Hand-over after the visit to the service operator

The customer rents machines to hotels, keeps ownership and pays for every repair. They want a delivery robot that drives itself from reception to the guest rooms, calls the lift by radio, and carries goods in one closed 40 litre bay behind a powered, locking door. It has a touch screen for the guest and a portrait advertising screen of at least 17 inches on its back. We expect 300 a year.

What it has to do:
- Carry 50 kg at 1 m/s on carpet and tile, indoors only.
- Climb, descend and stop on 10 degree ramps, and cross 10 mm door sills.
- Run six hours on a charge.
- Fit within 600 x 600 mm with the door shut, so that guests can share a lift with it. The top may be at most 1,050 mm high, for seated guests.
- Weigh no more than 70 kg empty, since two people lift it into a van.
- Stay on its wheels when someone pushes the top edge with 100 N.
- Have an emergency stop that one failed contact cannot defeat.
- Be pushed away by staff when it is dead; freeing it may take 100 N at most.

Their docks are already installed. Each has two sprung electrodes, 28 mm wide, at 76 and 98 mm above the floor, and an infrared beacon at 163 mm. They supply 29 V at 6 A.

Repairs happen in hotel corridors. A technician with hand tools should change the battery in 15 minutes with the robot standing, and replace any damaged cover singly.

The build cost should stay near 7,000 euros. We are a small builder of indoor service vehicles: no single tool may cost more than 12,000 euros, and final assembly has three fitters.

---

The ramp sets the drive. I aim at 55 kg empty but size the running gear for 60. With 50 kg of goods, a 10 degree ramp pulls back with 110 x 9.81 x sin 10 = 187 N. On 165 mm wheels that is 187 x 0.0825 / 2 = 7.7 N m a wheel. The second hard case is a person: 100 N at the top edge of a narrow, tall body.

**Keeping the driven wheels on the floor**

Two driven wheels on the middle axis let the robot turn on the spot in a lift. Hub motors need no gearbox, and a 6.5 inch unit gives 8 N m rated, 15 peak and 139 rpm, which is 1.2 m/s. Casters must carry the ends. If all six wheels were fixed to one plate, a sill under a caster would lift the driven tyres. Sprung slides would cure that, but their preload is fixed while the payload runs from 0 to 50 kg.

So the hub motors and the two front casters share a rocking bogie. Its pivot lies 85 mm ahead of the axle, and the trailing front casters touch the floor 70 mm ahead of the pivot. The tyres therefore take 70 / 155 = 45% of the bogie's load going forward. In reverse the casters swing round and it becomes 114 / 199 = 57%. Grip grows with payload. The pivot is 76 mm high, just under the axle at 82.5; the lower it lies, the less load braking takes off the tyres.

The bogie plate is 8 mm S355. It turns on two 16 mm shoulder screws in acetal bushes and swings 8 degrees each way onto rubber buffers. The price is that the body can pitch forward about this pivot. Two 100 N gas springs stand 75 mm ahead of it, 0.3 mm clear of the bogie on a flat floor. When the body starts to pitch they add 2 x 100 x 0.075 = 15 N m.

The brakes have a narrow window: 7.7 N m holds the ramp, and about 10.3 would pitch the laden body. I choose 9 N m, spring applied; the maker must hold that within 14% either way. On the level they give 18 / 0.0825 / 110 = 2 m/s², so a stop from 1.2 m/s takes about 0.36 m once they bite; each 0.1 s of delay before that adds 0.12 m.

**A scanner that sees round, under a loaded cabinet**

A lidar on top would miss low luggage, and one in the skirt's front would see only half a circle. I cut a slot round the front and flanks of the body from 302 to 330 mm. A V-shaped wall behind the lidar leaves 270 degrees open and hides the cables and the four steel spacers that carry the cabinet. A forward push of 100 N at the top makes 100 x 0.642 = 64 N m at the chassis plate, or about 190 N on each spacer, since the pairs stand 172 mm apart. M6 screws hold that easily. The load from the 5 mm cargo floor runs through sleeves straight into these spacers.

The bay measures 302 x 308 x 435 mm up to the door's inner panel, which is 40 litres. The base plate is 6 mm steel, low down where its weight helps. Chassis plate, deck, cargo floor and top plate are 5 mm 5052 aluminium, because the same plates in steel would threaten the two-person lift.

**Covers for 300 robots a year**

Injection moulds for covers half a metre wide would break the tool limit, and hand-laid glass fibre would eat the fitters' time. Eleven covers are therefore vacuum formed in ABS and trimmed: 4 mm for most, 3 for the door skin and 6 for the cap. Forming asks for draft, generous radii and no bosses. Most covers are therefore held by printed PETG carriers or cut ABS brackets bonded inside. Seams are 1.6 mm wide, and 2.2 at the shoulder, because trimmed edges stray, and strips behind the long ones close the view. Only the two sensor pods and the stop paddle are moulded; they are small and need openings or bosses. Hidden metal is laser cut, bent, sawn, milled or turned with nothing dearer than a drilling jig, because press tools spread over 300 robots a year would eat into the 7,000 euros.

**A door that pushes gently and stays shut**

A sliding door needs somewhere to slide, and a drawer would tip the robot when loaded. I take one hinged door on two 6 mm S355 goosenecks that pass round the jamb. It opens 105 degrees. A self-locking worm gearmotor drives a 40 mm crank, and a link copies its angle to the upper gooseneck. The crank stands 37 degrees from the link's line at both ends of travel, so it never nears dead centre, and the link carries at most 2 / (0.04 x 0.61) = 82 N.

The motor gives 1.5 N m in steady use and 2 at its peak, and the soft foam seals ask an estimated 1.2. A friction clutch slips at 2 N m, which is 2 / 0.33 = 6 N at the door's free edge. A sprung bolt locks the door even when it is shut by hand. A solenoid lifts it, and keeps its supply after an emergency stop.

**Stopping, freeing and charging**

The stop paddle works two contacts. Each opens one of two relays in series, so either alone cuts drive and door. Fed through one contact only, the brakes would stay open if that one stuck, until the navigation computer stepped in. Their feed therefore runs through a second pole on each relay, in series, and either contact drops them too. The paddle is only 0.38 m up, where an adult must stoop, so a mushroom button sits 0.89 m up on the right side panel, its two contacts in series with the paddle's. For a dead robot, a locking knob that stands out through the rear hatch pulls both brake levers by Bowden cables: 2 x 30 N, which three right-angle bends in each casing raise to 60 x e^(0.1 x 4.7) = 96 N at a friction of 0.1.

The battery is 24 V, 30 Ah. Two brass contacts, 28 x 5 mm, sit at the dock's heights, and diodes keep them dead away from it. At 6 A a full charge takes about five hours with the robot switched off, and longer with it on. The infrared receiver sits behind a dark window at 163 mm.

Computers, lidar, screens, lift radio and motor driver are bought. The rear display is a 19.5 inch panel on its VESA 100 holes. One power and one data trunk rise behind the bay, shaded by the slot's V. Wheel and brake leads have slack for the bogie, and the door light's lead twists on the hinge axis.

**Building it, and opening it in a corridor**

Chassis and cabinet are built separately. The bogie is hung on its two screws, the electronics go in, and the chassis plate closes them. The cabinet gets its door, drive and covers, then drops on and takes four screws. Battery and skirts come last. For a battery change, four level screws in the blue strip free the rear skirt, whose leads have 200 mm of slack. Two more free a strap, and the battery slides out by its handle.

**Check against the brief**

- Bay of 40 litres: met. Payload of 50 kg: to be tested.
- Speed: met, 1.2 m/s against 1.
- Ramps: the slope alone takes 7.7 of the rated 8 N m. Rolling drag, above all on carpet, pushes a laden climb past the rating into the 15 N m peak, so it is to be tested. The maker must say whether the motors bear that for the longest ramp; if not, they need a higher rating. Holding needs a friction of about 0.52, to be tested. Laden and descending, the margin against pitching is small, so ramps must be mapped at 0.3 m/s at most.
- 10 mm sills: to be tested with a run-up at 0.5 m/s. From standstill: missed; stopped at a sill, it must back off for that run-up. With the sill already between tyres and rear casters there is little room for one, which is to be tested. The miss stays open: larger caster wheels have to be worked out with the wider stance.
- Six hours: 720 Wh / 115 W = 6.3 h; to be tested on a real round. An ageing battery soon loses those 4% in hand, so a larger pack or thriftier screens must be worked out.
- Size: met, 512 x 500 x 940 mm with the door shut, against 600 x 600 x 1,050.
- Mass: met as drawn, 55 kg planned; my piece-by-piece estimate is nearer 60, against 70. The additions below can pass the 60 that the running gear is sized for, so mass, drive and brakes must be summed again.
- 100 N push: missed. Forward, weight and gas springs hold about 61 N m, and 61 / 0.864 = 71 N at the top lifts the rear casters. Sideways I estimate about 100 N. Backward is still to be worked out, with the rear casters swung in to 140 mm behind the axle. A wider stance needs a wider skirt, and the 600 mm limit allows one: casters and stronger gas springs must stand farther out until 100 N holds from every side. How far has to be worked out with the grip and pitching margin on ramps, and it costs room in shared lifts. The model that follows doesn't yet have this stance, nor the bezel's screws, the contact strip and the floor sensors named below; all of them hold up its release.
- Emergency stop: met for drive, door and brakes with one failed contact, at the paddle or at the button: the other contact still opens its relay, and with it all three feeds.
- Freeing by hand: not shown. 96 N is too near the 100 allowed, so slicker liners or straighter casings must be worked out, and the pull tested.
- Rear screen: met, 19.5 inches against 17. Touch screen: met, 10.1 inches. Lift calls: to be tested with the hotels' lifts. Dock: heights and width met; docking to be tested.
- Battery in 15 minutes: to be tested.
- Single covers: partly met. The screwed ones come off with hand tools, but the hatch only after the stop paddle, the brow only after the cap, a side panel, or the pod screwed on from behind it, only after the rear skirt, sill, brow and cap, and the rear panel only after the side panels and the stop paddle. A spare right panel takes over the stop button. The door skin is bonded to its rails and light, so spare skins come with both bonded on. With the door open, six screws free its inner panel and eight the goosenecks and the strike. An unbroken lead would still tie the old light to the cabinet's board, so it parts at a coupler on the inner panel. Missed for the display's bezel, which is taped to what it covers: it needs screws instead of tape, their access still to be worked out.
- Cost: not costed. Formed covers, printed carriers and untooled metalwork serve it. Release needs a priced parts list against the 7,000 euros, quotes for forming tools and moulds against 12,000 each, and the assembly hours of three fitters.

There is no contact bumper, and only the depth camera in the slot looks down at the floor, and only ahead, so stairs must be kept out by the map. A contact strip round the skirt, clear of its screws and, while charging, of the dock, must open the stop relays, as must floor sensors front and rear that see a drop farther off than the 0.36 m stop and its delay. The strip yields far less than that distance, so how hard the robot still strikes a person is to be tested. Still to be worked out are the gap that the installed docks need in the strip, how the strip is read, and places from which the sensors see past the skirt.

design.py (build123d, millimetres) builds the pieces and their assembly, and ends with product, the parts list, where each made piece names the folder of its shop programs. Its other words: bodies: what moves as one, the first standing still; joins: how the copies of a body hold; joints: a tree, each at 0 in the pose drawn; after: joints that move first; holds_by: the pair that keeps a setting, or hand, or load; stops: copies that meet at the end of a range; loops: pins that close a linkage; couples: gears, screws, belts and cables; followers: pushed along until they touch; rolls: how it runs on the floor; cables: drawn only; order: each copy with the way it comes from, and how far; show: about six seconds of the product at work; along: threaded on before the wire is fixed; carries: the load of its use; yearly: how many are made in a year; spec: the ratings, loads, sizes and flows of such a product; drives: what moves each axis; tools: tool points with their payload. Part 1 of 4:

FILE: design.py
"""Hotel delivery robot: two hub wheels and two casters on a sprung rocking bogie, two more casters and a 40 litre bay behind a powered door.

The door faces -Y; left and right are as a guest in front of it sees them. Covers and what is bonded
to them are drawn about the robot's centre line on the floor, which is also the datum of their forming tools.
"""
import math
from functools import cache

from build123d import *


FRONT, REAR, LEFT, RIGHT = -1, 1, -1, 1
SIDES = (LEFT, RIGHT)
ON_BASE = (Align.CENTER, Align.CENTER, Align.MIN)
HANGING = (Align.CENTER, Align.CENTER, Align.MAX)
PITCH = {3: 0.5, 4: 0.7, 5: 0.8, 6: 1.0}  # ISO 261 coarse
CLEAR = {3: 3.4, 4: 4.5, 5: 5.5, 6: 6.6}  # ISO 273 medium
SINK = 2.24  # ISO 10642 head over thread diameter
EDGE, KEY_HOLE = 0.8, 10  # chamfer on turned ends; hole for a driver
POST_THREAD, SPACER_THREAD, UPRIGHT_THREAD, PILLAR_THREAD = (6, 14), (6, 13), (5, 14), (6, 13)  # size and depth


def pair(x, y):
    return [(-x, y), (x, y)]


def four(dx, dy, x=0, y=0):
    return [(x + i * dx, y + j * dy) for j in (-1, 1) for i in (-1, 1)]


def polar(radius, angle, centre=(0, 0)):
    return (centre[0] + radius * math.cos(math.radians(angle)), centre[1] + radius * math.sin(math.radians(angle)))


# Skin. Rows: height, half width, reach to the front, reach to the rear, fullness in front, fullness behind (2 is an ellipse).
SKIN = [
    (0, 248, 253, 253, 2, 2),
    (75, 248, 253, 253, 2, 2),
    (160, 246, 251, 251, 2, 2),
    (240, 243, 248, 247, 2, 2),
    (300, 239, 243, 236, 2, 2),
    (340, 234, 237, 223, 2.05, 2.1),
    (430, 216, 223, 200, 2.45, 2.7),
    (520, 195, 215, 188, 3.4, 3.6),
    (635, 183, 209, 178, 4.8, 4.8),
    (760, 190, 205, 171, 5.2, 5.6),
    (870, 200, 204, 167, 5.5, 6.2),
    (960, 204, 204, 165, 5.5, 6.5),
]
WALL = 4
SEAM, FIT = 0.8, 0.2  # half the gap between two covers, whose edges may each stray 0.75; play of cut trim
SHOULDER_SEAM, CAP_GAP = 1.1, 2  # these gaps also take the stack of the frame's posts and plates
LAP, LAP_T = 12, 2  # a doubler behind each long seam reaches this far to both sides
SKIRT_LAP_ZS, REAR_LAP_TOP = (55, 290), 422
TAB_T, TAB_H, TAB_R, SILL_TABS, BROW_TAB_Z = 6, 10, 220, [(-130.5, 348), (-49.5, 348)], 856  # tabs behind the short seams; bearing and height
RIB_ZS, RIB_T, RIB_END_X, RIB_FRONT, RIB_REAR = (480, 770), 8, 160, -156, 141  # formers in the side panels
BOND, TAPE_BED = 0.1, 0.18  # glue line; adhesive under the door's LED tape
DRAFT = 1.5  # degrees, on moulded pieces
SKIRT_Z, SHOULDER_Z = 39, 255
SEAM_X = 154  # the side panels begin here, in line with the bezel
STRIPE_Z, STRIPE_H, STRIPE_T = 50, 19, 2
SERVICE_BEARINGS, SERVICE_Z, SERVICE_HEAD_HOLE = (35, 75, 105, 145), STRIPE_Z + STRIPE_H / 2, 10  # the rear skirt's screws lie flush in the stripe
SLOT_Z0, SLOT_Z1, SLOT_END_Y = 302, 330, 48
SLOT_WALL = [(-224, 50), (0, -174, 20), (224, 50)]
BAND_Z, BAND_H, BAND_DEPTH, LENS_T = 635, 26, 4, 2
BAND_FLANK = [(0, BAND_DEPTH, 0, 45), (3, 1, 45, 22.5), (10.2, -2, 22.5, 22.5)]  # corners of the channel: rise, depth, slopes before and after
FLANK_GAIN = 1.1  # stretch in height of the offset to the channel's inner corners, which leaves its flanks a little thicker than the wall
BAND_FRONT = {LEFT: -163, RIGHT: -168}  # on the hinge side the door's edge needs room to swing
BAND_LEAD_Y, DOOR_LEAD_X, LEAD_D = 30, -30, 6  # holes for the leads of the light band
DOOR_X, DOOR_Z0, DOOR_Z1, DOOR_PEAK_Z, DOOR_R, DOOR_GAP = 163, 360, 845, 860, 8, 2
DOOR_T, DOOR_PROUD = 3, 2.5
BADGE_W, BADGE_H, BADGE_END = 84, 53, 24
VISOR_X0, VISOR_X1, VISOR_Z, VISOR_H = 53, 62, 847, 22
TRIM_T = 3  # badge and visor
LENS_Z, LENS_HOLE_D, FACE_CAMERA_W = 858, 9, 30  # face camera behind the visor
DOOR_HOLE_XS = (-100, DOOR_LEAD_X, 100)  # the outer two are tooling holes under the light band
CAP_X, CAP_L, CAP_FRONT, CAP_FRONT_Z, CAP_TILT, CAP_T, CAP_LIP, HEIGHT = 204, 380, -207, 875.5, 8, 6, 5, 940
CROWN_X, CROWN_FRONT, RIDGE_Y, CROWN_REAR, SCREEN_TILT, BROW_FALL = 122, -95, 70, 125, 11, 0.29
SCREEN_W, SCREEN_H, SCREEN_Y = 220, 139, -12  # 10.1 inch
DISPLAY_W, DISPLAY_H, DISPLAY_Y, DISPLAY_Z, DISPLAY_LEAN = 238, 432, 190, 675, 5  # 19.5 inch
BEZEL_ROOT_Y, BEZEL_Z0, BEZEL_Z1, BEZEL_R, BEZEL_DRAFT = 150, 426, 921.5, 30, 3
HATCH_X, HATCH_Z0, HATCH_Z1, HATCH_GAP = 140, 343, 416, 1
DOCK_WINDOW_W, DOCK_WINDOW_H, DOCK_WINDOW_Z = 132, 31, 163
WINDOW_R, WINDOW_CORNER = 240, 1.6
DOCK_BLOCK_Y, RECEIVER_W, RECEIVER_H, CONTACT_SHOULDER, CONTACT_SCREW = 232, 42, 18, 15, 31
REAR_SONAR_D, REAR_SONAR_Z = 19, 128
CONTACT_W, CONTACT_T, CONTACT_Y, CONTACT_ZS = 28, 5, 257, (76, 98)
POD_X, POD_Y, POD_Z0, POD_Z1, POD_WALL, POD_CHIN_R = 241, {FRONT: -42, REAR: 30}, 758, 852, 3.6, 16
POD_EYE_X, POD_EYE_Z, POD_EYE_W, POD_EYE_H, POD_WINDOW_T = 219, 803, 15, 32, 2
POD_SCREW_ZS, POD_PULL, POD_STANDOFF, POD_LEAD_Z, POD_LEAD_D = (786, 832), 5.4, 30, 803, 12
STOP_Z, STOP_Y, STOP_TRAVEL, STOP_PANEL_T, STOP_STEM_D, STOP_STEM_L = 380, 190, 4, 5, 12, 36  # switch behind the red paddle
STOP_OVERTRAVEL, STOP_STEM_FLAT = 0.5, 5
PADDLE_Y, PADDLE_T, PADDLE_HUB_D, PADDLE_SOCKET, PADDLE_SCREW_Y, PADDLE_HOLE_D = 232, 4, 18, 20, 220, 22  # hub and cross screw
PADDLE_FLOAT, PADDLE_CROSS_D = 0.4, 6.5  # play round the plunger and round the cross screw's head
GUIDES, GUIDE_D, GUIDE_PIN_L, GUIDE_SOCKET, GUIDE_HOLE_D = [*pair(32, 359), (0, 404)], 6, 70, 16, 15  # the paddle's three pins, in X and Z
GUIDE_BUSH_D, GUIDE_L, GUIDE_FLANGE = 10, 50, 3
GUIDE_BOSS_Y = STOP_Y + STOP_PANEL_T + GUIDE_FLANGE + STOP_TRAVEL
KNOB_X, KNOB_Y, KNOB_Z, KNOB_D, KNOB_PULL, KNOB_NECK_D, KNOB_BARREL_L, KNOB_STEM_L = -118, 168, 362, 20, 16, 10, 44, 34  # hand release of the brakes; KNOB_Y: inside of its bracket
BUTTON_BEARINGS, BUTTON_Z, BUTTON_D = (114, 122), 392, 12
STOP_BUTTON_BEARING, STOP_BUTTON_Z, STOP_BUTTON_L = 24, 885, 38  # the second stop, within standing reach on the right side panel
HATCH_SCREW_BEARINGS, HATCH_SCREW_Z = (69, 111), 354

# Chassis
BASE_Z, BASE_T, BASE_R = 122, 6, 240
BASE_TOP = BASE_Z + BASE_T
PLATE_T = 5
CHASSIS_TOP = SLOT_Z0 - WALL
CHASSIS_Z = CHASSIS_TOP - PLATE_T
POST_D, POST_L = 16, CHASSIS_Z - BASE_TOP
POSTS = four(150, 135)
SPACERS, SPACER_KEY_HOLE = [*pair(60, -86), *pair(125, 86)], 14
TRUNKS, TRUNK_D = pair(90, 148), 26
BOWDEN_HOLE, BOWDEN_X, BOWDEN_R = (-100, 44), 3, 32  # behind the slot's wall; half the distance of the two cables; their least bend
SKIRT_BEARINGS, SKIRT_BRACKET_T, SKIRT_SCREW_INSET, INSERT_FLANGE = (-147, -120, -60, -33), 10, 22, 0.8
HANGER_T, HANGER_W, HANGER_HOLES = 3, 20, [(-34, 0), (-22, 0)]  # the rear skirt's hangers
SLOT_FLOOR_SCREWS = [*pair(170, -40), *pair(70, -185)]
SLOT_LINING_Y = 60  # floor and ceiling of the slot end here
LIDAR_Y, LIDAR_D = -195, 40
LIDAR_SCREWS = four(22, 22, y=LIDAR_Y)
CAMERA_W, CAMERA_H, CAMERA_T, CAMERA_Y, CAMERA_Z, CAMERA_DIP = 38, 10, 7, -240, 308, 30  # under the lidar's scan; it sees the floor from 170 ahead of the skirt
CAMERA_SEAT_X, CAMERA_SEAT_Y, CAMERA_LEAD_Y = 14, -222, -228

# Running gear
WHEEL_D, WHEEL_W, TRACK = 165, 46, 390
AXLE_Z, AXLE_D, AXLE_FLATS, RIM_R, BEARING_OFFSET = WHEEL_D / 2, 17, 15, 68, 15
BRAKE_D, BRAKE_T, BRAKE_GAP, BRAKE_LEVER, BRAKE_LEVER_T, BRAKE_LUG = 90, 18, 1, 56, 4, 42
BRAKE_X, BRAKE_SWING = (TRACK - WHEEL_W - BRAKE_T) / 2 - BRAKE_GAP, math.degrees(KNOB_PULL / BRAKE_LEVER)
CASTER_D, CASTER_H, CASTER_TRAIL, CASTER_PLATE_T, CASTER_HOLES = 64, 90, 22, 3, four(24, 24)
FRONT_CASTERS, REAR_CASTERS = pair(56, -177), pair(98, 162)  # as far out as they can swivel inside the skirt, with the bogie at its stop
CASTERS = FRONT_CASTERS + REAR_CASTERS
CASTER_SCREWS, RISER_SCREWS = ([(x + dx, y + dy) for x, y in casters for dx, dy in CASTER_HOLES] for casters in (FRONT_CASTERS, REAR_CASTERS))
RISER_W, RISER_H = 60, BASE_Z - CASTER_H
# The bogie shares any load between drive wheels and front casters. Its pivot lies just under the axles, so that braking takes little off the tyres:
# on 10 degrees they hold at a friction of 0.48 facing down and 0.52 facing up, empty or with 50 kg. A 10 degree ramp's foot or crest swings it 7 degrees
PIVOT_Y, PIVOT_Z, BOGIE_SWING = -85, 76, 8
BOGIE_X, BOGIE_T, BOGIE_NOSE, BOGIE_TAIL = 152, 8, -210, 36
BOGIE_TOP = CASTER_H + BOGIE_T
PIVOT_D, PIVOT_L, PIVOT_THREAD, PIVOT_PITCH, PIVOT_THREAD_L = 16, 30, 12, 1.75, 18  # ISO 7379 shoulder screw
PIVOT_X, PIVOT_POST_T, PIVOT_POST_W, PIVOT_POST_SCREW_Y = 122, 20, 40, 14  # PIVOT_X: the post's outer face
PIVOT_POSTS = pair(PIVOT_X - PIVOT_POST_T / 2, PIVOT_Y)
PIVOT_POST_SCREWS = [(x, y + s * PIVOT_POST_SCREW_Y) for x, y in PIVOT_POSTS for s in SIDES]
PIVOT_LEG_W, PIVOT_LEG_L = 45, 62
PIVOT_LEG_Z = BASE_Z - PIVOT_LEG_L
BUSH_D, BUSH_FLANGE, PIVOT_PLAY, LEAD_IN = 20, 4, 0.5, 0.5
ARM_T, ARM_W, ARM_L, ARM_SCREW_Y = 25, 60, 32, 20
ARM_X, ARM_Z = PIVOT_X + PIVOT_PLAY + BUSH_FLANGE + ARM_T / 2, CASTER_H - ARM_L
ARM_SCREWS = four(ARM_X, ARM_SCREW_Y, y=PIVOT_Y)
CLAMP_W, CLAMP_L, CLAMP_H, CLAMP_SCREW_Y, CLAMP_NIP, AXLE_SLOT_W = 30, 50, 28, 16, 0.3, AXLE_D + 0.1
CLAMP_X, CLAMP_Z = BOGIE_X - CLAMP_W / 2, CASTER_H - CLAMP_NIP - CLAMP_H
CLAMP_SCREWS = four(CLAMP_X, CLAMP_SCREW_Y)
BUMP_D, BUMP_FACE_D, BUMP_T = 20, 17, 8
BUMP_REACH = (polar(BASE_Z - BUMP_T - PIVOT_Z, BOGIE_SWING)[0] + PIVOT_Z - BOGIE_TOP) / polar(1, BOGIE_SWING)[1] - BUMP_FACE_D / 2
BUMP_STOPS = pair(50, PIVOT_Y - BUMP_REACH) + pair(133, PIVOT_Y + BUMP_REACH)
# Two gas springs of 100 N stand at full length just over the bogie's nose. On a plane floor they leave the tyres their load; when the body starts to pitch
# they prop it on the front casters with 15 N m, on top of the 46 (empty) to 79 N m (laden) of its weight. Laden it then pitches at 2.3 m/s2 on the level and 0.6 down
# 10 degrees, where the brakes give 2 and 0.3. It takes ramps at up to 0.3 m/s, and a step of 10 at 0.5
STRUTS, STRUT_GAP, STRUT_D, STRUT_ROD_D, STRUT_BODY_L, STRUT_L, STRUT_STROKE, STRUT_STUD = pair(126, -160), 0.3, 15, 6, 85, 147, 60, 12
SHOE_D, SHOE_L, SHOE_THREAD, SHOE_HOLE_D, SHOE_NUT_H = 16, 43, (5, 14), 16.5, 2.7
SHOE_Z = BOGIE_TOP + STRUT_GAP

# Chassis equipment
SHEET_T, UNIT_FLANGE_T = 2, 2
BATTERY_W, BATTERY_L, BATTERY_H, BATTERY_Y = 150, 236, 115, 50  # with the rear skirt and one strap off it slides straight out
BATTERY_Z, BATTERY_END = BASE_TOP + SHEET_T, BATTERY_Y + BATTERY_L / 2
BATTERY_SOCKET_X, BATTERY_SOCKET_H = 55, 95
STRAP_W, STRAP_LIP, STRAP_SCREW_X, STRAP_SCREW_Y, STRAP_END_Y, PAD_T, PAD_SQUEEZED = 60, 30, 20, 134, 144, 4, 3  # from the battery's middle
STRAP_SCREWS = four(STRAP_SCREW_X, STRAP_SCREW_Y, y=BATTERY_Y)
TRAY_X, TRAY_H, TRAY_WALL_H = BATTERY_W / 2 + SHEET_T + 0.5, 24, 126
DRIVER_Y, DRIVER_HOLES = -147, four(69, 24)
BRIDGE_H, BRIDGE_FEET, COMPUTER_HOLES = 53, four(100, 28), four(70, 30)
BRIDGE_TOP = BASE_TOP + BRIDGE_H + SHEET_T
STANDOFF_H, CLINCH_STANDOFF_D, BOARD_T, MAIN_FUSE_AT = 10, 4.2, 1.6, (46.4, -32)
POWER_BOARD_Y, POWER_BOARD_Z, POWER_BOARD_SIZE, POWER_BOARD_HOLES = 104, 195, (170, 110), [*four(79, 49), (0, -49), (0, 49)]  # upright, outside the tray's right wall
POWER_SOCKETS = {"battery": (70, -32), "charge": (78, -10), "dock": (78, 19), "sonar": (78, 31), "trunk": (52, 47), "stop": (26, 48), "release key": (12, 48), "control": (-35, 48),
                 "rear glow": (-66, 32), "front glow": (-78, 32), "lidar": (-78, 17), "computer": (-77, 2), "left brake": (-78, -11), "right brake": (-78, -24), "drive": (-62, -32)}
SOCKET_ZS = {name: POWER_BOARD_Z + up for name, (_, up) in POWER_SOCKETS.items()} | {"driver": BASE_TOP + 17, "navigation": BRIDGE_TOP + 25}
CLIP_H, CLIP_Y = 6, PIVOT_Y + 5  # from a clip's foot to its cable; the clips inside the pivot posts
LANES = {LEFT: ("driver", "navigation"), RIGHT: ("driver", "drive", "computer", "lidar", "front glow", "control")}  # each cable passes its post at its socket's height

# Cabinet frame and bay
DECK_Z = SLOT_Z1 + WALL
DECK_TOP = DECK_Z + PLATE_T
TOP_Z = 848
TOP_TOP = TOP_Z + PLATE_T
BAY_X, BAY_FRONT, BAY_REAR, BAY_Z0, BAY_Z1, BAY_R = 151, -170, 134, 385, 820, 20
LINER_T, LINER_FRONT = 3, -158
LINER_X, LINER_REAR, ROOF_TOP = BAY_X + LINER_T, BAY_REAR + LINER_T, BAY_Z1 + LINER_T
TRUNK_X, DOOR_LEAD_Y, TRUNK_CLIP_ZS, DOOR_CLIP_ZS = 88, -120, (420, 610, 800), (500, 730)
FLOOR_Z = BAY_Z0 - PLATE_T
UPRIGHT_T, UPRIGHT_W, UPRIGHT_L, UPRIGHT_YS, UPRIGHT_SCREW_Y = 15, 30, TOP_Z - DECK_TOP, (-60, 85), 8
UPRIGHTS = [(s * (LINER_X + UPRIGHT_T / 2), y) for s in SIDES for y in UPRIGHT_YS]
UPRIGHT_SCREWS = [(x, y + s * UPRIGHT_SCREW_Y) for x, y in UPRIGHTS for s in SIDES]
LINER_SCREW_ZS = (440, 770)
BRACKET_H = 12
SIDE_FOOT_SCREWS, SIDE_HEAD_SCREWS = four(212, 20), four(177, 55)  # a hex key reaches the feet's screws in the lidar slot, ahead of its wall
SILL_SCREWS, REAR_SCREWS, MOUNT_SCREWS, BLOCK_SCREWS, BROW_SCREWS = pair(50, -210), pair(100, 183), pair(16, 174), pair(54, 189), pair(40, -158)
MOUNT_W, MOUNT_FOOT_W, BEAD_W = 88, 52, 4
KNOB_BRACKET_T, KNOB_BRACKET_W, KNOB_SCREWS = 4, 24, [(KNOB_X, 142), (KNOB_X, 154)]
CEILING_SCREWS = SIDE_FOOT_SCREWS + SILL_SCREWS
VESA, DISPLAY_DEPTH, RAIL_W, RAIL_T = 100, 32, 40, 4  # VESA 100, M4
RAIL_FOOT_HOLES, RAIL_HEAD_HOLES = pair(10, 166), pair(10, 124)
RAIL_FOOT_SCREWS = [(s * VESA / 2 + x, y) for s in SIDES for x, y in RAIL_FOOT_HOLES]
RAIL_HEAD_SCREWS = [(s * VESA / 2 + x, y) for s in SIDES for x, y in RAIL_HEAD_HOLES]
PILLARS, PILLAR_D = pair(110, 97), 12
HARNESS_HOLES, HARNESS_D = pair(168, -26), 20
MICROPHONE_Y, SOUND_HOLE_D, MEMBRANE_X, MEMBRANE_T = 97, 3, -29, 0.2
MICROPHONE_HOLES = [polar(20, 60 * k, (0, MICROPHONE_Y)) for k in range(6)]
SPEAKER_AT, INTERFACE_AT, ROUTER_AT, RADIO_AT = (-50, 82), (60, -5), (38, -102), (40, 82)
SPEAKER_HOLES = [(x, y) for x in range(-76, -35, 8) for y in (80, 88, 96)]
INTERFACE_HOLES, UNIT_HOLES = four(66, 30), pair(35, 0)
UNIT_SCREWS = [(x + dx, y + dy) for (x, y), pattern in ((INTERFACE_AT, INTERFACE_HOLES), (SPEAKER_AT, UNIT_HOLES), (ROUTER_AT, UNIT_HOLES), (RADIO_AT, UNIT_HOLES)) for dx, dy in pattern]
CABINET_BOARD_AT, CABINET_BOARD_SIZE, CABINET_BOARD_HOLES = (-66, -80), (110, 84), four(50, 37)
CABINET_SOCKETS = {"trunk": (48.5, -14), "interface": (48.5, 12), "motor": (-38, 36), "radio": (-26, 36), "router": (-13, 36), "bus": (-2, 36), "right pod": (14, 36),
                   "left pod": (-50, 10), "left light": (-50, -10), "open": (-38, -36), "door light": (-26, -36), "shut": (-14, -36), "latch": (-2, -35), "right light": (10, -36)}
CABINET_STANDOFFS = [(CABINET_BOARD_AT[0] + x, CABINET_BOARD_AT[1] + y) for x, y in CABINET_BOARD_HOLES]
HOOK_Y, HOOK_Z, HOOK_W = -166, 862, 40  # tip of the cap's front hook

# Door mechanism: crank, link and gooseneck form a parallelogram
HINGE, DOOR_SWING, PIN_D, PIN_L = (-170, -138), 105, 6, 9
HINGE_BUSH_D, HINGE_FLANGE, END_PLAY = 9, 1.5, 1.5
PIN_FLATS, PIN_HEAD, PIN_THREAD, PIN_PITCH, PIN_THREAD_L, PIN_RELIEF, STAND_D = 16, 4, 12, 1, 8, 1.5, 10.4
NECK_T, NECK_W, NECK_R, NECK_RIM, NECK_ZS = 6, 15, 63, 6, (366, 829)  # 190 MPa with 100 N on the open door's edge
NECK_SCREWS, STRIKE_SCREWS = [(-105, -184), (0, -184), (-80, -195)], [(65, -184), (105, -184)]  # that load puts 230 N on the outer inserts
PEG_R, PEG_ANGLE, PEG_D = 50, 90, 10  # a screw's head under the lower gooseneck meets the door stop
DOOR_STOP_AT = polar(PEG_R, PEG_ANGLE - DOOR_SWING - 2 * math.degrees(math.asin((PEG_D + POST_D) / 4 / PEG_R)), HINGE)
INNER_X, INNER_Y, INNER_T, INNER_SLANT, DOOR_RAIL_H = 125, -174, 1.5, 30, 32
INNER_Z0, INNER_Z1 = NECK_ZS[0] + NECK_T, NECK_ZS[1]
INNER_SCREWS = [(x, z) for z in (INNER_Z0 + 24, INNER_Z1 - 24) for x in (-85, 0, 85)]
COUPLER_W, COUPLER_L, COUPLER_T, COUPLER_Z = 12, 24, 9, 490  # the door light's lead parts here
SEAL_T, SEAL_GAP, SEAL_SQUEEZE, SEAL_LAP = 4, BAY_FRONT - INNER_Y, 2, 14  # open-cell polyurethane of 2 kPa: all four lips ask 1.2 N m of the hinge
CRANK_R, CRANK_T, CRANK_ANGLE, MOTOR_AT, MOTOR_HOLES = 40, 4, 45, (-150, 12), four(22, 15, x=10)
LEVER_PIN, CRANK_PIN = polar(CRANK_R, CRANK_ANGLE, HINGE), polar(CRANK_R, CRANK_ANGLE, MOTOR_AT)
LINK_L, LINK_T, LINK_PLAY, LINK_BUSH_D, LINK_BUSH_HEAD = math.dist(HINGE, MOTOR_AT), 3, 0.5, 7, 1.5
LINK_ANGLE = math.degrees(math.atan2(MOTOR_AT[1] - HINGE[1], MOTOR_AT[0] - HINGE[0]))
NECK_TOP = NECK_ZS[1] + NECK_T
CRANK_Z = NECK_TOP + LINK_T + LINK_PLAY
CLUTCH_D, CLUTCH_COLLAR, CLUTCH_STEM_D, CLUTCH_STEM, CLUTCH_PITCH, CLUTCH_THREAD = 20, 9, 10, 18, 0.75, 12
LINING_T, DISC_SPRINGS, DISC_SPRING_H, CLUTCH_NUT_H, SHAFT_D, SHAFT_FLAT = 1, 4, 1.37, 6, 6, 2.5
CLUTCH_NUT_TOP = CRANK_Z - LINING_T - DISC_SPRINGS * DISC_SPRING_H
CRANK_BORE = CLUTCH_STEM_D + 0.1
CLUTCH_Z = CRANK_Z + CRANK_T + LINING_T
MOTOR_SCREWS = [(MOTOR_AT[0] + x, MOTOR_AT[1] + y) for x, y in MOTOR_HOLES]
LATCH_AT, LATCH_HOLES, LATCH_STROKE, STRIKE_EDGE = (102, -148), pair(18, 0), 8, -136
RAMP_EDGE, RAMP_LAND, RAMP_ANGLE, RELEASE_D, RELEASE_Z = -120, 0.5, 20, 3, 12.5  # the ramp lifts the bolt as the door shuts; the release pin lifts it by hand
BOLT_TIP_Z, LATCH_NOSE_D, LATCH_NOSE_L = INNER_Z1 + 2, 14, 15  # the tip meets the ramp above its land, 7 under a guide 30 long: it rises at any friction up to 0.55
LATCH_SCREWS = [(LATCH_AT[0] + x, LATCH_AT[1] + y) for x, y in LATCH_HOLES]
SWITCH_GAP, SWITCH_R = 2, 20  # one end switch sees the strike's edge when shut, one the gooseneck's when open; their threads set the gap
END_SWITCHES = [(66, STRIKE_EDGE - 2), polar(SWITCH_R, CRANK_ANGLE - DOOR_SWING - math.degrees(math.asin(NECK_RIM / SWITCH_R)), HINGE)]

PADDLE_FACE = Plane((0, PADDLE_Y, STOP_Z), z_dir=(0, *polar(1, 14.5)))
PADDLE_BACK = PADDLE_FACE.offset(-PADDLE_T)
PADDLE_SCREW = Pos(STOP_STEM_FLAT, PADDLE_SCREW_Y, STOP_Z) * Rot(0, 90, 0)
CAMERA_FACE = Plane((0, CAMERA_Y, CAMERA_Z), x_dir=(1, 0, 0), z_dir=(0, *polar(1, 180 + CAMERA_DIP)))
CAP_RIM = Plane((0, CAP_FRONT, CAP_FRONT_Z), x_dir=(1, 0, 0), z_dir=(0, *polar(1, 90 + CAP_TILT)))
DISPLAY_FACE = Plane((0, DISPLAY_Y, DISPLAY_Z), x_dir=(-1, 0, 0), z_dir=(0, *polar(1, DISPLAY_LEAN)))
SCREEN_FACE = Plane((0, SCREEN_Y, HEIGHT - (RIDGE_Y - SCREEN_Y) * math.tan(math.radians(SCREEN_TILT))), x_dir=(1, 0, 0), z_dir=(0, *polar(1, 90 + SCREEN_TILT)))


# ---------------------------------------------------------------- Sketches and features that many pieces share

def outline(*corners):
    """A face through corners (x, y), or (x, y, radius) where they are rounded."""
    with BuildSketch(mode=Mode.PRIVATE) as sketch:
        with BuildLine():
            Polyline([corner[:2] for corner in corners], close=True)
        make_face()
        for x, y, *radius in corners:
            if radius:
                fillet(sketch.vertices().sort_by_distance((x, y, 0))[0], radius[0])
    return sketch.sketch.face()


def symmetric(*corners):
    """The outline whose right half has these corners."""
    return outline(*corners, *((-x, *rest) for x, *rest in reversed(corners) if x))


def folded(path, thickness):
    """The section of a bent sheet that lies to the left of a path. Inside radii are one thickness unless a corner names its own."""
    points = [Vector(*corner[:2]) for corner in path]
    ways = [(b - a).normalized() for a, b in zip(points, points[1:])]
    near, far = [], []
    for corner, point, before, after in zip(path, points, [ways[0], *ways], [*ways, ways[-1]]):
        across = point + Vector(0, 0, 1).cross(before + after) * (thickness / (1 + before.dot(after)))
        turn, radius = before.cross(after).Z, corner[2] if len(corner) > 2 else thickness
        bent = abs(turn) > 1e-6
        near.append((point.X, point.Y, radius + thickness * (turn > 0))[:2 + bent])
        far.append((across.X, across.Y, radius + thickness * (turn < 0))[:2 + bent])
    return outline(*near, *reversed(far))


def prism(face, plane, start, end):
    """A face drawn on a plane, run from start to end along that plane's normal."""
    return Solid.extrude(plane.offset(start) * face, plane.z_dir * (end - start))


def through(face, side):
    """What an outline in X and Z covers on the FRONT or the REAR."""
    return prism(face, Plane.XZ, -side * 60, -side * 300)


def block(x0, x1, y0, y1, z0, z1):
    return Solid.make_box(abs(x1 - x0), abs(y1 - y0), abs(z1 - z0), Plane((min(x0, x1), min(y0, y1), min(z0, z1))))


def above(points, z):
    """Places on a face at height z that looks up."""
    return [Pos(x, y, z) for x, y in points]


def below(points, z):
    """Places on a face at height z that looks down."""
    return [Pos(x, y, z) * Rot(180, 0, 0) for x, y in points]


def holes(places, diameter, depth=None):
    with Locations(*places):
        Hole(diameter / 2, depth)


def countersunk(places, thread, depth=10):
    with Locations(*places):
        CounterSinkHole(CLEAR[thread] / 2, SINK * thread / 2, depth, 90)


def tapped(places, thread, depth):
    """Blind threads, drilled three pitches deeper."""
    holes(places, thread, depth)
    holes(places, thread - PITCH[thread], depth + 3 * PITCH[thread])


def insert_holes(places):
    """Seats for M4 x 6 heat-set inserts."""
    holes(places, 5, 9)


def rims(part, *heights):
    """The widest circular edge at each of these heights."""
    return [part.edges().filter_by(GeomType.CIRCLE).filter_by_position(Axis.Z, z - 0.01, z + 0.01).sort_by(SortBy.RADIUS)[-1] for z in heights]


# ---------------------------------------------------------------- The skin

def skin_row(z):
    """The row at any height, on curves that never overshoot the given rows."""
    rates = [[(v - u) / (b[0] - a[0]) for u, v in zip(a, b)] for a, b in zip(SKIN, SKIN[1:])]
    slopes = [rates[0], *([2 * p * q / (p + q) if p * q > 0 else 0 for p, q in zip(a, b)] for a, b in zip(rates, rates[1:])), rates[-1]]
    k = sum(row[0] <= z for row in SKIN) - 1
    h = SKIN[k + 1][0] - SKIN[k][0]
    t = (z - SKIN[k][0]) / h
    return [(1 + 2 * t) * (1 - t) ** 2 * a + t * (1 - t) ** 2 * h * p + t * t * (3 - 2 * t) * b + t * t * (t - 1) * h * q
            for a, b, p, q in zip(SKIN[k], SKIN[k + 1], slopes[k], slopes[k + 1])][1:]


def skin_point(bearing, z, inset=0.0):
    """The point at a bearing from +X and a height, on the surface that lies inset inside the skin."""
    half, front, rear, full_front, full_rear = skin_row(z)
    c, s = polar(1, bearing)
    reach, n = (rear, full_rear) if s > 0 else (front, full_front)
    k = (abs(c) ** n + abs(s) ** n) ** (-1 / n)
    point = Vector(half * k * c, reach * k * s, z)
    if not inset:
        return point
    normal = skin_normal(bearing, z)
    level = Vector(normal.X, normal.Y)
    return point - level * (inset / level.length ** 2)


def skin_normal(bearing, z):
    along, upward = skin_point(bearing + 0.1, z) - skin_point(bearing - 0.1, z), skin_point(bearing, z + 1) - skin_point(bearing, z - 1)
    return along.cross(upward).normalized()


def on_skin(bearing, z, inset=0.0):
    """A place on the skin, its Z pointing outward and its X level."""
    normal = skin_normal(bearing, z)
    return Plane(skin_point(bearing, z) - normal * inset, x_dir=Vector(0, 0, 1).cross(normal), z_dir=normal).location


def skin_at(z, inset=0.0, x=None, y=None):
    """The skin's point at a given x on the front, or at a given y on the right flank."""
    low, high = (90, -90) if x is None else (0, -180)
    for _ in range(22):
        middle = (low + high) / 2
        point = skin_point(middle, z, inset)
        low, high = (middle, high) if (point.Y > y if x is None else point.X > x) else (low, middle)
    return point


def skin_section(z, inset):
    return Wire([Edge.make_spline([skin_point(90 + 6 * k, z, inset) for k in range(60)], periodic=True, parameters=list(range(61)))])


def skin_plan(z, inset):
    """A plate's outline inside the skin, of eight arcs."""
    with BuildSketch(mode=Mode.PRIVATE) as plan:
        with BuildLine():
            for start in range(0, 360, 45):
                ThreePointArc([tuple(skin_point(start + step, z, inset))[:2] for step in (0, 22.5, 45)])
        make_face()
    return plan.sketch.face()


@cache
def plain_skin(inset):
    return Solid.make_loft([skin_section(z, inset) for z in range(20, 941, 40)])


@cache
def skin(inset, proud=0.0):
    """The whole body as one solid, with the light band's formed channel."""
    flank = []
    for rise, depth, before, after in BAND_FLANK:
        inward, upward = polar(inset / math.cos(math.radians(after - before) / 2), (before + after) / 2)
        flank.append((BAND_H / 2 + rise + upward * FLANK_GAIN, depth + inward - inset))
    steps = [(-dz, depth) for dz, depth in reversed(flank)] + flank
    waist = Solid.make_loft([skin_section(BAND_Z + dz, inset - proud + depth) for dz, depth in steps], ruled=True)
    slab = block(-300, 300, -300, 300, BAND_Z + steps[0][0] + 1, BAND_Z + steps[-1][0] - 1)
    return plain_skin(inset - proud).cut(slab.cut(waist))


def belt(z, inset):
    """A short, straight-sided stretch of the skin about a height."""
    return Solid.make_loft([skin_section(z + dz, inset) for dz in (-BAND_H / 2, BAND_H / 2)], ruled=True)


def door_stations(z0, z1):
    """Heights up the door skin, each with the depth of the light band's channel there."""
    return [(z, 0) for z in (z0, 410, 440, 470, 500, 530, 570, BAND_Z - 21)] + [(BAND_Z + s * 15, BAND_DEPTH) for s in SIDES] + [(z, 0) for z in (BAND_Z + 21, 700, 760, z1)]


def door_y(x, z, gap):
    """A gap behind the inside of the door skin."""
    return round(skin_at(z, DOOR_T - DOOR_PROUD + gap, x=x).Y, 1)


def flange_root(gap):
    """The bend of the door's inner panel, in plan, a gap behind the panel."""
    return (INNER_X + gap * math.tan(math.radians(INNER_SLANT / 2)), INNER_Y + gap)


def flange_reach(root, z, gap):
    """How far a line runs from a root, at the flange's slant, until it is a gap from the door skin or near the side seal."""
    low, high = 0, (LINER_X - 2 - root[0]) / math.cos(math.radians(INNER_SLANT))
    for _ in range(8):
        middle = (low + high) / 2
        x, y = polar(middle, -INNER_SLANT, root)
        low, high = (middle, high) if y > door_y(x, z, gap) else (low, middle)
    return round(low, 1)


def door_plan(x, z, gap):
    """In plan, a gap behind the shut door: along its inner panel, the flange and the skin, out to x."""
    root = flange_root(gap)
    slanted = root[1] - (x - root[0]) * math.tan(math.radians(INNER_SLANT))
    if slanted > door_y(x, z, gap):
        return [root, (x, slanted)]
    return [root, polar(flange_reach(root, z, gap), -INNER_SLANT, root), (x, door_y(x, z, gap))]


def cap_facets():
    """The cap's planes, each by a point and its fall toward +X and toward +Y."""
    rise = math.tan(math.radians(SCREEN_TILT))
    facets = [((0, RIDGE_Y, HEIGHT), 0, 0), ((0, RIDGE_Y, HEIGHT), 0, -rise), ((0, CROWN_REAR, HEIGHT), 0, 0.25),
              ((0, CROWN_FRONT, HEIGHT - rise * (RIDGE_Y - CROWN_FRONT)), 0, -BROW_FALL)]
    for s in SIDES:
        facets += [((s * CROWN_X, RIDGE_Y, HEIGHT), s * 0.09, -rise), ((s * CROWN_X, RIDGE_Y, HEIGHT), s * 0.135, 0)]
    return [Plane(point, z_dir=(fall_x, fall_y, 1)) for point, fall_x, fall_y in facets]


def cap_underside(x, y):
    return min(p.origin.Z - (CAP_T + p.z_dir.X * (x - p.origin.X) + p.z_dir.Y * (y - p.origin.Y)) / p.z_dir.Z for p in cap_facets())


def cap_body(depth, stock):
    """What is left of a solid under the cap's facets, a depth below their top."""
    with BuildPart(mode=Mode.PRIVATE) as body:
        add(stock)
        for facet in cap_facets():
            split(bisect_by=facet.offset(-depth), keep=Keep.BOTTOM)
    return body.part


def bezel_body(inset, root_y=BEZEL_ROOT_Y):
    """The display's raised housing, or the room inside it."""
    top = BEZEL_Z1 + 2 * BEZEL_R
    with BuildPart(mode=Mode.PRIVATE) as body:
        for y in (root_y, 230):
            shrink = inset + (y - BEZEL_ROOT_Y) * math.tan(math.radians(BEZEL_DRAFT))
            with BuildSketch(Plane.XZ.offset(-y)):
                with Locations((0, (BEZEL_Z0 + top) / 2)):
                    RectangleRounded(2 * (SEAM_X - SEAM - shrink), top - BEZEL_Z0 - 2 * shrink, BEZEL_R - shrink)
        loft(ruled=True)
        split(bisect_by=DISPLAY_FACE.offset(-inset), keep=Keep.BOTTOM)
        fillet(body.faces().filter_by(DISPLAY_FACE).edges(), 2 * WALL - inset)
    return body.part


# ---------------------------------------------------------------- Trim lines of the covers

def door_outline(gap=0.0):
    """The door's opening, or with a gap the door: its top rises to two peaks and dips under the visor."""
    x, top, peak = DOOR_X - gap, DOOR_Z1 - gap, DOOR_PEAK_Z - gap
    return symmetric((x, DOOR_Z0 + gap, DOOR_R - gap), (x, top, DOOR_R - gap), (150, top, 20), (VISOR_X1 + 4 + gap / 2, peak, 8 - gap), (VISOR_X0 + gap / 2, VISOR_Z - 3 - gap, 3 + gap))


def hatch_outline(gap=0.0):
    return symmetric((HATCH_X - gap, HATCH_Z0 + gap, 6 - gap), (HATCH_X - gap, HATCH_Z1 - gap, 6 - gap))


def opening(width, height, middle, radius):
    return symmetric((width / 2, middle - height / 2, radius), (width / 2, middle + height / 2, radius))


def side_offcuts():
    """In Y and Z: what lies above the side panel's rim, and the lidar slot with the front skirt's place under it."""
    points = [skin_at(min(923, 913 + y / 5), y=y) for y in (-196, -165, -100, 50, 110, 145, 164)]
    rim = [(round(p.Y), round(cap_underside(p.X, p.Y) - CAP_GAP, 1)) for p in points]
    with BuildSketch(mode=Mode.PRIVATE) as slot:
        add(outline((-280, 200), (SEAM, 200), (SEAM, SLOT_Z1), (-280, SLOT_Z1)))
        with Locations((0, (SLOT_Z0 + SLOT_Z1) / 2)):
            SlotOverall(2 * SLOT_END_Y, SLOT_Z1 - SLOT_Z0)
    return [outline(*rim, (280, rim[-1][1]), (280, 980), (-280, 980), (-280, rim[0][1])), slot.sketch.face()]


def brow_offcuts():
    rim = [(x, round(cap_underside(x, skin_at(870, x=x).Y) - CAP_GAP, 1)) for x in (70, 120, SEAM_X)]
    return [door_outline(), symmetric(*rim, (200, rim[-1][1]), (200, 920))]


def rear_offcuts():
    return [hatch_outline(), symmetric((SEAM_X, BEZEL_Z0 - SEAM, BEZEL_R), (SEAM_X, 520))]


def rear_skirt_openings():
    contacts = [opening(CONTACT_W + 3, CONTACT_T + 1, z, 2.2) for z in CONTACT_ZS]
    return [opening(DOCK_WINDOW_W, DOCK_WINDOW_H, DOCK_WINDOW_Z, 3), *contacts]


def display_opening():
    return opening(DISPLAY_W + 3, DISPLAY_H + 2, DISPLAY_Z, 3.5)


def screen_opening():
    return opening(SCREEN_W + 1, SCREEN_H + 1.2, CAP_RIM.to_local_coords(SCREEN_FACE.origin).Y, 4)


def cap_outline():
    return symmetric((CAP_X, 0, 90), (CAP_X, CAP_L, 64))


def pod_screws(side, inset):
    """Parallel to the pull of the pod's mould."""
    return [Pos(skin_point(90 - side * 90, z)) * Rot(0, side * (90 + POD_PULL), 0) * Pos(0, 0, -inset) for z in POD_SCREW_ZS]


def hatch_screws(inset):
    return [on_skin(bearing, HATCH_SCREW_Z, inset) for bearing in HATCH_SCREW_BEARINGS]


def buttons(inset):
    return [on_skin(bearing, BUTTON_Z, inset) for bearing in BUTTON_BEARINGS]


def stop_button(inset):
    return on_skin(STOP_BUTTON_BEARING, STOP_BUTTON_Z, inset)


def skirt_brackets():
    """Places on the floor under the skirt's screws, X pointing outward."""
    return [Plane(skin_point(bearing, BASE_TOP, SKIRT_SCREW_INSET) - Vector(0, 0, BASE_TOP), x_dir=(*tuple(skin_normal(bearing, BASE_TOP))[:2], 0), z_dir=(0, 0, 1)).location
            for bearing in SKIRT_BEARINGS]


def service_screws(inset):
    """Level, so that a straight driver reaches them on the standing robot."""
    return [on_skin(bearing, SERVICE_Z, inset) for bearing in SERVICE_BEARINGS]


def skirt_hangers():
    """Places on the floor under the inside of the rear skirt, X pointing outward."""
    return [Plane((place.position.X, place.position.Y, 0), x_dir=Plane(place).z_dir, z_dir=(0, 0, 1)).location for place in service_screws(WALL + FIT)]


def hanger_screws():
    return [tuple((place * Pos(*hole)).position)[:2] for place in skirt_hangers() for hole in HANGER_HOLES]


def guides(y):
    """Places on the axes of the paddle's pins that look to the rear."""
    return [Pos(x, y, z) * Rot(-90, 0, 0) for x, z in GUIDES]


def knob_opening():
    """The hatch comes off over the knob."""
    return Face(Wire.make_circle(KNOB_D / 2 + 1.5, Plane((KNOB_X, KNOB_Z))))


def on_power_board(points, x):
    """Places of the power board's pattern that look to the right, at any x."""
    return [Plane.YZ.offset(x).location * Pos(POWER_BOARD_Y + along, POWER_BOARD_Z + up) for along, up in points]


def inner_screws(y):
    return [Pos(x, y, z) * Rot(-90, 0, 0) for x, z in INNER_SCREWS]


# ---------------------------------------------------------------- Formed covers

def make_front_skirt():
    with BuildPart() as skirt:
        add(block(-300, 300, -300, -SEAM, SKIRT_Z, SLOT_Z0))
        add(plain_skin(0), mode=Mode.INTERSECT)
        add(plain_skin(WALL), mode=Mode.SUBTRACT)
    return skirt.part


def make_rear_skirt():
    with BuildPart() as skirt:
        add(block(-300, 300, SEAM, 300, SKIRT_Z, SHOULDER_Z - SHOULDER_SEAM))
        add(plain_skin(0), mode=Mode.INTERSECT)
        add(plain_skin(WALL), mode=Mode.SUBTRACT)
        add([through(face, REAR) for face in rear_skirt_openings()], mode=Mode.SUBTRACT)
        holes([Pos(skin_point(90, REAR_SONAR_Z)) * Rot(-90, 0, 0)], REAR_SONAR_D + 0.5, 10)
        holes(service_screws(0), CLEAR[5], 10)  # wide, to set the skirt's gaps
    return skirt.part


def side_panel(side):
    with BuildPart() as panel:
        add(block(side * (SEAM_X + SEAM), side * 300, -300, 300, SHOULDER_Z + SHOULDER_SEAM, 930))
        add(skin(0), mode=Mode.INTERSECT)
        add(skin(WALL), mode=Mode.SUBTRACT)
        add([prism(face, Plane.YZ, 0, side * 300) for face in side_offcuts()], mode=Mode.SUBTRACT)
        add(through(door_outline(), FRONT), mode=Mode.SUBTRACT)
        holes(pod_screws(side, 0), CLEAR[4], 10)
        if side == RIGHT:
            holes([stop_button(0)], 22.3, 10)
        with BuildSketch(Plane.YZ):
            with Locations((0, POD_LEAD_Z)):
                Circle(POD_LEAD_D / 2)
            with Locations((BAND_LEAD_Y, BAND_Z)):
                Circle(LEAD_D / 2)
        extrude(amount=side * 300, mode=Mode.SUBTRACT)
    return panel.part


def make_left_panel():
    return side_panel(LEFT)


def make_right_panel():
    return side_panel(RIGHT)


def make_sill():
    with BuildPart() as sill:
        add(block(SEAM - SEAM_X, SEAM_X - SEAM, -300, -60, SLOT_Z1, DOOR_Z0))
        add(plain_skin(0), mode=Mode.INTERSECT)
        add(plain_skin(WALL), mode=Mode.SUBTRACT)
    return sill.part


def make_brow():
    with BuildPart() as brow:
        add(block(SEAM - SEAM_X, SEAM_X - SEAM, -300, -60, 830, 890))
        add(plain_skin(0), mode=Mode.INTERSECT)
        add(plain_skin(WALL), mode=Mode.SUBTRACT)
        add([through(face, FRONT) for face in brow_offcuts()], mode=Mode.SUBTRACT)
        holes([Pos(skin_point(-90, LENS_Z)) * Rot(90, 0, 0)], LENS_HOLE_D, 10)
    return brow.part


def make_rear_panel():
    with BuildPart() as panel:
        add(block(SEAM - SEAM_X, SEAM_X - SEAM, 60, 300, SHOULDER_Z + SHOULDER_SEAM, BEZEL_Z0 + 20))
        add(plain_skin(0), mode=Mode.INTERSECT)
        add(plain_skin(WALL), mode=Mode.SUBTRACT)
        add([through(face, REAR) for face in rear_offcuts()], mode=Mode.SUBTRACT)
    return panel.part


def make_hatch():
    with BuildPart() as hatch:
        add(through(hatch_outline(HATCH_GAP), REAR))
        add(plain_skin(0), mode=Mode.INTERSECT)
        add(plain_skin(WALL), mode=Mode.SUBTRACT)
        holes([Pos(skin_point(90, STOP_Z)) * Rot(-90, 0, 0)], PADDLE_HOLE_D, 12)
        holes(guides(PADDLE_Y), GUIDE_HOLE_D, 40)
        add(through(knob_opening(), REAR), mode=Mode.SUBTRACT)
        holes(buttons(0), BUTTON_D + 0.2, 10)
        holes(hatch_screws(0), CLEAR[4], 10)
    return hatch.part


def make_door_skin():
    with BuildPart() as door:
        add(through(door_outline(DOOR_GAP), FRONT))
        add(skin(0, DOOR_PROUD), mode=Mode.INTERSECT)
        add(skin(DOOR_T, DOOR_PROUD), mode=Mode.SUBTRACT)
        holes([Pos(skin_at(BAND_Z, x=x)) * Rot(90, 0, 0) for x in DOOR_HOLE_XS], LEAD_D, 10)
    return door.part


def make_bezel():
    with BuildPart() as bezel:
        add(bezel_body(0))
        add(bezel_body(WALL, BEZEL_ROOT_Y - 5), mode=Mode.SUBTRACT)
        split(bisect_by=Plane.XY.offset(BEZEL_Z1), keep=Keep.BOTTOM)
        add(through(display_opening(), REAR), mode=Mode.SUBTRACT)
    return bezel.part


def make_cap():
    with BuildPart() as cap:
        add(cap_body(0, prism(cap_outline(), CAP_RIM, -CAP_LIP, 40)))
        add(cap_body(CAP_T, block(-230, 230, -230, 200, TOP_Z - 10, HEIGHT)), mode=Mode.SUBTRACT)
        add(prism(screen_opening(), CAP_RIM, -15, 40), mode=Mode.SUBTRACT)
        holes(above(MICROPHONE_HOLES + SPEAKER_HOLES, HEIGHT), SOUND_HOLE_D, 10)
        countersunk(above(PILLARS, HEIGHT), 6)
    return cap.part


def doubler(*box):
    """A strip that is bonded behind one cover and laps behind its neighbour"""
    with BuildPart(mode=Mode.PRIVATE) as strip:
        add(block(*box))
        add(plain_skin(WALL + BOND), mode=Mode.INTERSECT)
        add(plain_skin(WALL + BOND + LAP_T), mode=Mode.SUBTRACT)
    return strip.part


def make_skirt_lap():
    return doubler(200, 300, -LAP, LAP, *SKIRT_LAP_ZS)


def side_lap(side):
    return doubler(side * (SEAM_X + LAP + 2), side * 300, LAP + 2, 300, SHOULDER_Z - LAP, SHOULDER_Z + LAP)


def make_left_lap():
    return side_lap(LEFT)


def make_right_lap():
    return side_lap(RIGHT)

def rear_lap_offcuts():
    """Its open middle, and the way out for the battery and its strap."""
    way = BATTERY_W / 2 + 10
    return [symmetric((SEAM_X - LAP, SHOULDER_Z + LAP, 10), (SEAM_X - LAP, 520)), symmetric((way, 200), (way, BATTERY_Z + BATTERY_H + PAD_SQUEEZED + SHEET_T + 1, 6))]


def make_rear_lap():
    """A U behind the rear panel's lower edge and both its sides"""
    with BuildPart() as lap:
        add(doubler(-SEAM_X - LAP, SEAM_X + LAP, 60, 300, SHOULDER_Z - LAP, REAR_LAP_TOP))
        add([through(offcut, REAR) for offcut in rear_lap_offcuts()], mode=Mode.SUBTRACT)
    return lap.part


def band(x0, x1, y0, y1, inset, thickness, height):
    """A strip that follows the light band within a rectangle of the plan."""
    with BuildPart() as strip:
        add(block(x0, x1, y0, y1, BAND_Z - height / 2, BAND_Z + height / 2))
        add(belt(BAND_Z, inset), mode=Mode.INTERSECT)
        add(belt(BAND_Z, inset + thickness), mode=Mode.SUBTRACT)
    return strip.part


def side_band(side, inset, thickness, height):
    return band(side * (SEAM_X + SEAM), side * 300, BAND_FRONT[side], 300, inset, thickness, height)


def make_door_lens():
    return band(DOOR_GAP - DOOR_X, DOOR_X - DOOR_GAP, -300, -60, -DOOR_PROUD, LENS_T, BAND_H - 1)


def make_left_lens():
    return side_band(LEFT, 0, LENS_T, BAND_H - 1)


def make_right_lens():
    return side_band(RIGHT, 0, LENS_T, BAND_H - 1)


def make_door_light():
    return band(-SEAM_X, SEAM_X, -300, -60, LENS_T + BOND - DOOR_PROUD, BAND_DEPTH - LENS_T - BOND - TAPE_BED, 20)


def make_side_light(side):
    return side_band(side, LENS_T + BOND, BAND_DEPTH - LENS_T - 2 * BOND, 20)


def make_underglow():
    """Half of the LED tape inside the skirt's lower edge."""
    with BuildPart() as tape:
        add(block(-300, 300, -300, -20, SKIRT_Z + 2, SKIRT_Z + 12))
        add(belt(SKIRT_Z + 7, WALL + 2 * BOND), mode=Mode.INTERSECT)
        add(belt(SKIRT_Z + 7, WALL + 2), mode=Mode.SUBTRACT)
    return tape.part


# ---------------------------------------------------------------- Trim

def make_rubbing_strip():
    """Half of the band that stands proud of the skirt and takes knocks: three rolled arcs with short lands between."""
    a, b, land = SKIN[0][1] + 2 * BOND, SKIN[0][2] + 2 * BOND, 3
    spread = (b - a - land) / (math.sqrt(2) - 1)
    nose = b - land - (spread + land) / math.sqrt(2)
    flank = nose + spread
    corner = land + flank * math.tan(math.radians(22.5))
    with BuildPart() as strip:
        with BuildSketch():
            add(folded([(a, -SEAM), (a, -corner, flank), (0, -corner - a, nose), (-a, -corner, flank), (-a, -SEAM)], STRIPE_T))
        extrude(amount=STRIPE_H)
    return strip.part


def strip_holes():
    """In the strip's own axes."""
    return [Rot(0, 0, 180) * Pos(0, 0, -STRIPE_Z) * place for place in service_screws(-STRIPE_T - 1)]


def make_rear_strip():
    """The rubbing strip's rear half, with holes round the heads of the skirt's screws."""
    with BuildPart() as strip:
        add(make_rubbing_strip())
        holes(strip_holes(), SERVICE_HEAD_HOLE, 6)
    return strip.part


def make_dock_window():
    """A pane bent to the skirt, its crown on the origin and its corners clipped."""
    half = math.degrees(math.asin((DOCK_WINDOW_W / 2 - BOND) / WINDOW_R))
    with BuildPart() as pane:
        with BuildSketch(Plane.XZ):
            with Locations((0, -WINDOW_R)):
                Circle(WINDOW_R)
                Circle(WINDOW_R - WALL, mode=Mode.SUBTRACT)
            add(symmetric((0, -WINDOW_R), polar(2 * WINDOW_R, 90 - half, (0, -WINDOW_R))), mode=Mode.INTERSECT)
        extrude(amount=DOCK_WINDOW_H / 2 - FIT, both=True)
        chamfer(pane.edges().filter_by(lambda edge: abs(edge.length - WALL) < 0.01), WINDOW_CORNER)
    return pane.part


def make_badge():
    with BuildPart() as badge:
        with BuildSketch() as oval:
            with BuildLine():
                for s in SIDES:
                    ThreePointArc((-BADGE_W / 2, s * BADGE_END / 2), (0, s * BADGE_H / 2), (BADGE_W / 2, s * BADGE_END / 2))
                    Line((s * BADGE_W / 2, -BADGE_END / 2), (s * BADGE_W / 2, BADGE_END / 2))
            make_face()
            fillet(oval.vertices(), 10)
        extrude(amount=TRIM_T)
    return badge.part


def make_visor():
    with BuildPart() as visor:
        with BuildSketch():
            add(symmetric((28, 3, 10), (36, 0, 10), (VISOR_X0, 0, 4), (VISOR_X1, VISOR_H)))
        extrude(amount=TRIM_T)
    return visor.part


def pod_body(side, inset):
    with BuildPart(mode=Mode.PRIVATE) as body:
        plan = [(x, end) for end in (FRONT, REAR) for x in (180, POD_X - inset)[::-end]]
        add(prism(outline(*((side * x, POD_Y[end] - end * (inset + (x - POD_EYE_X) * math.tan(math.radians(DRAFT)))) for x, end in plan)), Plane.XY, POD_Z0 + inset, 935))
        split(bisect_by=Plane((side * POD_X, 0, POD_Z1), z_dir=(side * 0.95, -0.25, 1)).offset(-inset), keep=Keep.BOTTOM)
        fillet(body.edges().filter_by(Axis.Y).sort_by_distance((side * POD_X, 0, POD_Z0))[0], POD_CHIN_R - inset)
        blended = body.faces().filter_by(GeomType.CYLINDER).edges().filter_by(Axis.Y)
        fillet([edge for edge in body.edges() if abs(edge.center().X) > 181 and edge not in blended], 7 - inset)
    return body.part


def pod_window_outline(gap=0.0):
    """About the sensor's middle, X pointing away from the body."""
    return outline((-11 - gap, -36 - gap, 2), (13 + gap, -36 - gap, 12), (13 + gap, 22 + gap, 4), (-11 - gap, 22 + gap, 4))


def pod_eye(side, end, depth):
    """A place in a pod's front or rear face, X pointing away from the body and Y up."""
    return Plane((side * POD_EYE_X, POD_Y[end] - end * depth, POD_EYE_Z), x_dir=(side, 0, 0), z_dir=(0, -side, 0))


def pod_eye_cut(side, end):
    """The seat of a window, and the opening for the sensor in it."""
    face, out = pod_eye(side, end, 0), -side * end
    return prism(pod_window_outline(BOND), face, -out * POD_WINDOW_T, out * 30) + prism(opening(POD_EYE_W + 2 * BOND, POD_EYE_H + 2 * BOND, 0, 3), face, -out * 8, 0)


def pod(side):
    with BuildPart() as housing:
        add(pod_body(side, 0))
        add(pod_body(side, POD_WALL), mode=Mode.SUBTRACT)
        for place in pod_screws(side, -POD_STANDOFF):  # short bosses; standoffs reach from them to the panel
            add(Solid.make_cone(4.6, 5.3, 30).moved(place) & pod_body(side, 1))
            add(Solid.make_cone(2.4, 1.7, 30).moved(place) & pod_body(side, POD_WALL), mode=Mode.SUBTRACT)
        add(plain_skin(0), mode=Mode.SUBTRACT)
        insert_holes(pod_screws(side, -POD_STANDOFF))
        add([pod_eye_cut(side, end) for end in (FRONT, REAR)], mode=Mode.SUBTRACT)
    return housing.part


def make_left_pod():
    return pod(LEFT)


def make_right_pod():
    return pod(RIGHT)


def make_pod_window():
    with BuildPart() as window:
        with BuildSketch():
            add(pod_window_outline())
            RectangleRounded(POD_EYE_W + 0.4, POD_EYE_H + 0.4, 3, mode=Mode.SUBTRACT)
        extrude(amount=POD_WINDOW_T / 2, both=True)
    return window.part


def paddle_moulding():
    """A bell-shaped plate with three cored bosses for its guide pins. A rib in the hub's socket bears on the plunger's end; the socket is clear of its sides."""
    hub = Plane((0, STOP_Y + STOP_STEM_L - PADDLE_SOCKET, STOP_Z), z_dir=(0, 1, 0))
    with BuildPart(mode=Mode.PRIVATE) as socket:
        add(Solid.make_cone(STOP_STEM_D / 2 + PADDLE_FLOAT + 0.25, STOP_STEM_D / 2 + PADDLE_FLOAT, PADDLE_SOCKET + 5, hub))
        with Locations(*guides(GUIDE_BOSS_Y)):
            Cone(2.8, 2.3, 40, align=ON_BASE)
        split(bisect_by=PADDLE_BACK, keep=Keep.BOTTOM)
        add(prism(symmetric((1, STOP_Y + STOP_STEM_L), (1.2, PADDLE_Y)), Plane.XY, STOP_Z - 10, STOP_Z + 10), mode=Mode.SUBTRACT)
    with BuildPart(mode=Mode.PRIVATE) as moulding:
        with BuildSketch(Plane.XZ.offset(-205)):
            add(symmetric((45.5, 345.5, 5), (30.5, 409.5, 14), (7.5, 412.5, 2), (7, 423.5, 5.5)))
        extrude(amount=-40, taper=DRAFT)
        split(bisect_by=PADDLE_BACK)
        add(Solid.make_cone(PADDLE_HUB_D / 2 - 0.2, PADDLE_HUB_D / 2 + 0.2, 30, hub))
        with Locations(*guides(GUIDE_BOSS_Y)):
            Cone(5.2, 5.7, 45, align=ON_BASE)
        split(bisect_by=PADDLE_FACE, keep=Keep.BOTTOM)
        fillet(moulding.faces().filter_by(PADDLE_BACK).sort_by(Axis.Y)[0].inner_wires().edges(), 1.2)
        add(socket.part, mode=Mode.SUBTRACT)
    return moulding.part


def make_stop_paddle():
    """It slides on its pins, and its bosses land on their bushes before the switch bottoms. Pulled out by its flanks, it draws the plunger by the cross screw's head."""
    with BuildPart() as paddle:
        add(paddle_moulding())
        with Locations(PADDLE_SCREW):
            Cylinder(PADDLE_CROSS_D / 2, 6, align=ON_BASE, mode=Mode.SUBTRACT)
        holes([place * Rot(180, 0, 0) for place in guides(GUIDE_BOSS_Y)], GUIDE_D + BOND, GUIDE_SOCKET)
    return paddle.part


def make_guide_bush():
    """Long enough that a press jams only 83 off the switch's axis at a friction of 0.3; the paddle reaches 53"""
    return flanged_bush(GUIDE_D + 0.2, GUIDE_BUSH_D + 0.08, GUIDE_L - GUIDE_FLANGE, 14, GUIDE_FLANGE)


def bowden_notch():
    x, y = BOWDEN_HOLE
    half = TRUNK_D / 2 + 2
    return outline((x - half, SLOT_LINING_Y), (x - half, y - half, 12), (x + half, y - half, 12), (x + half, SLOT_LINING_Y))
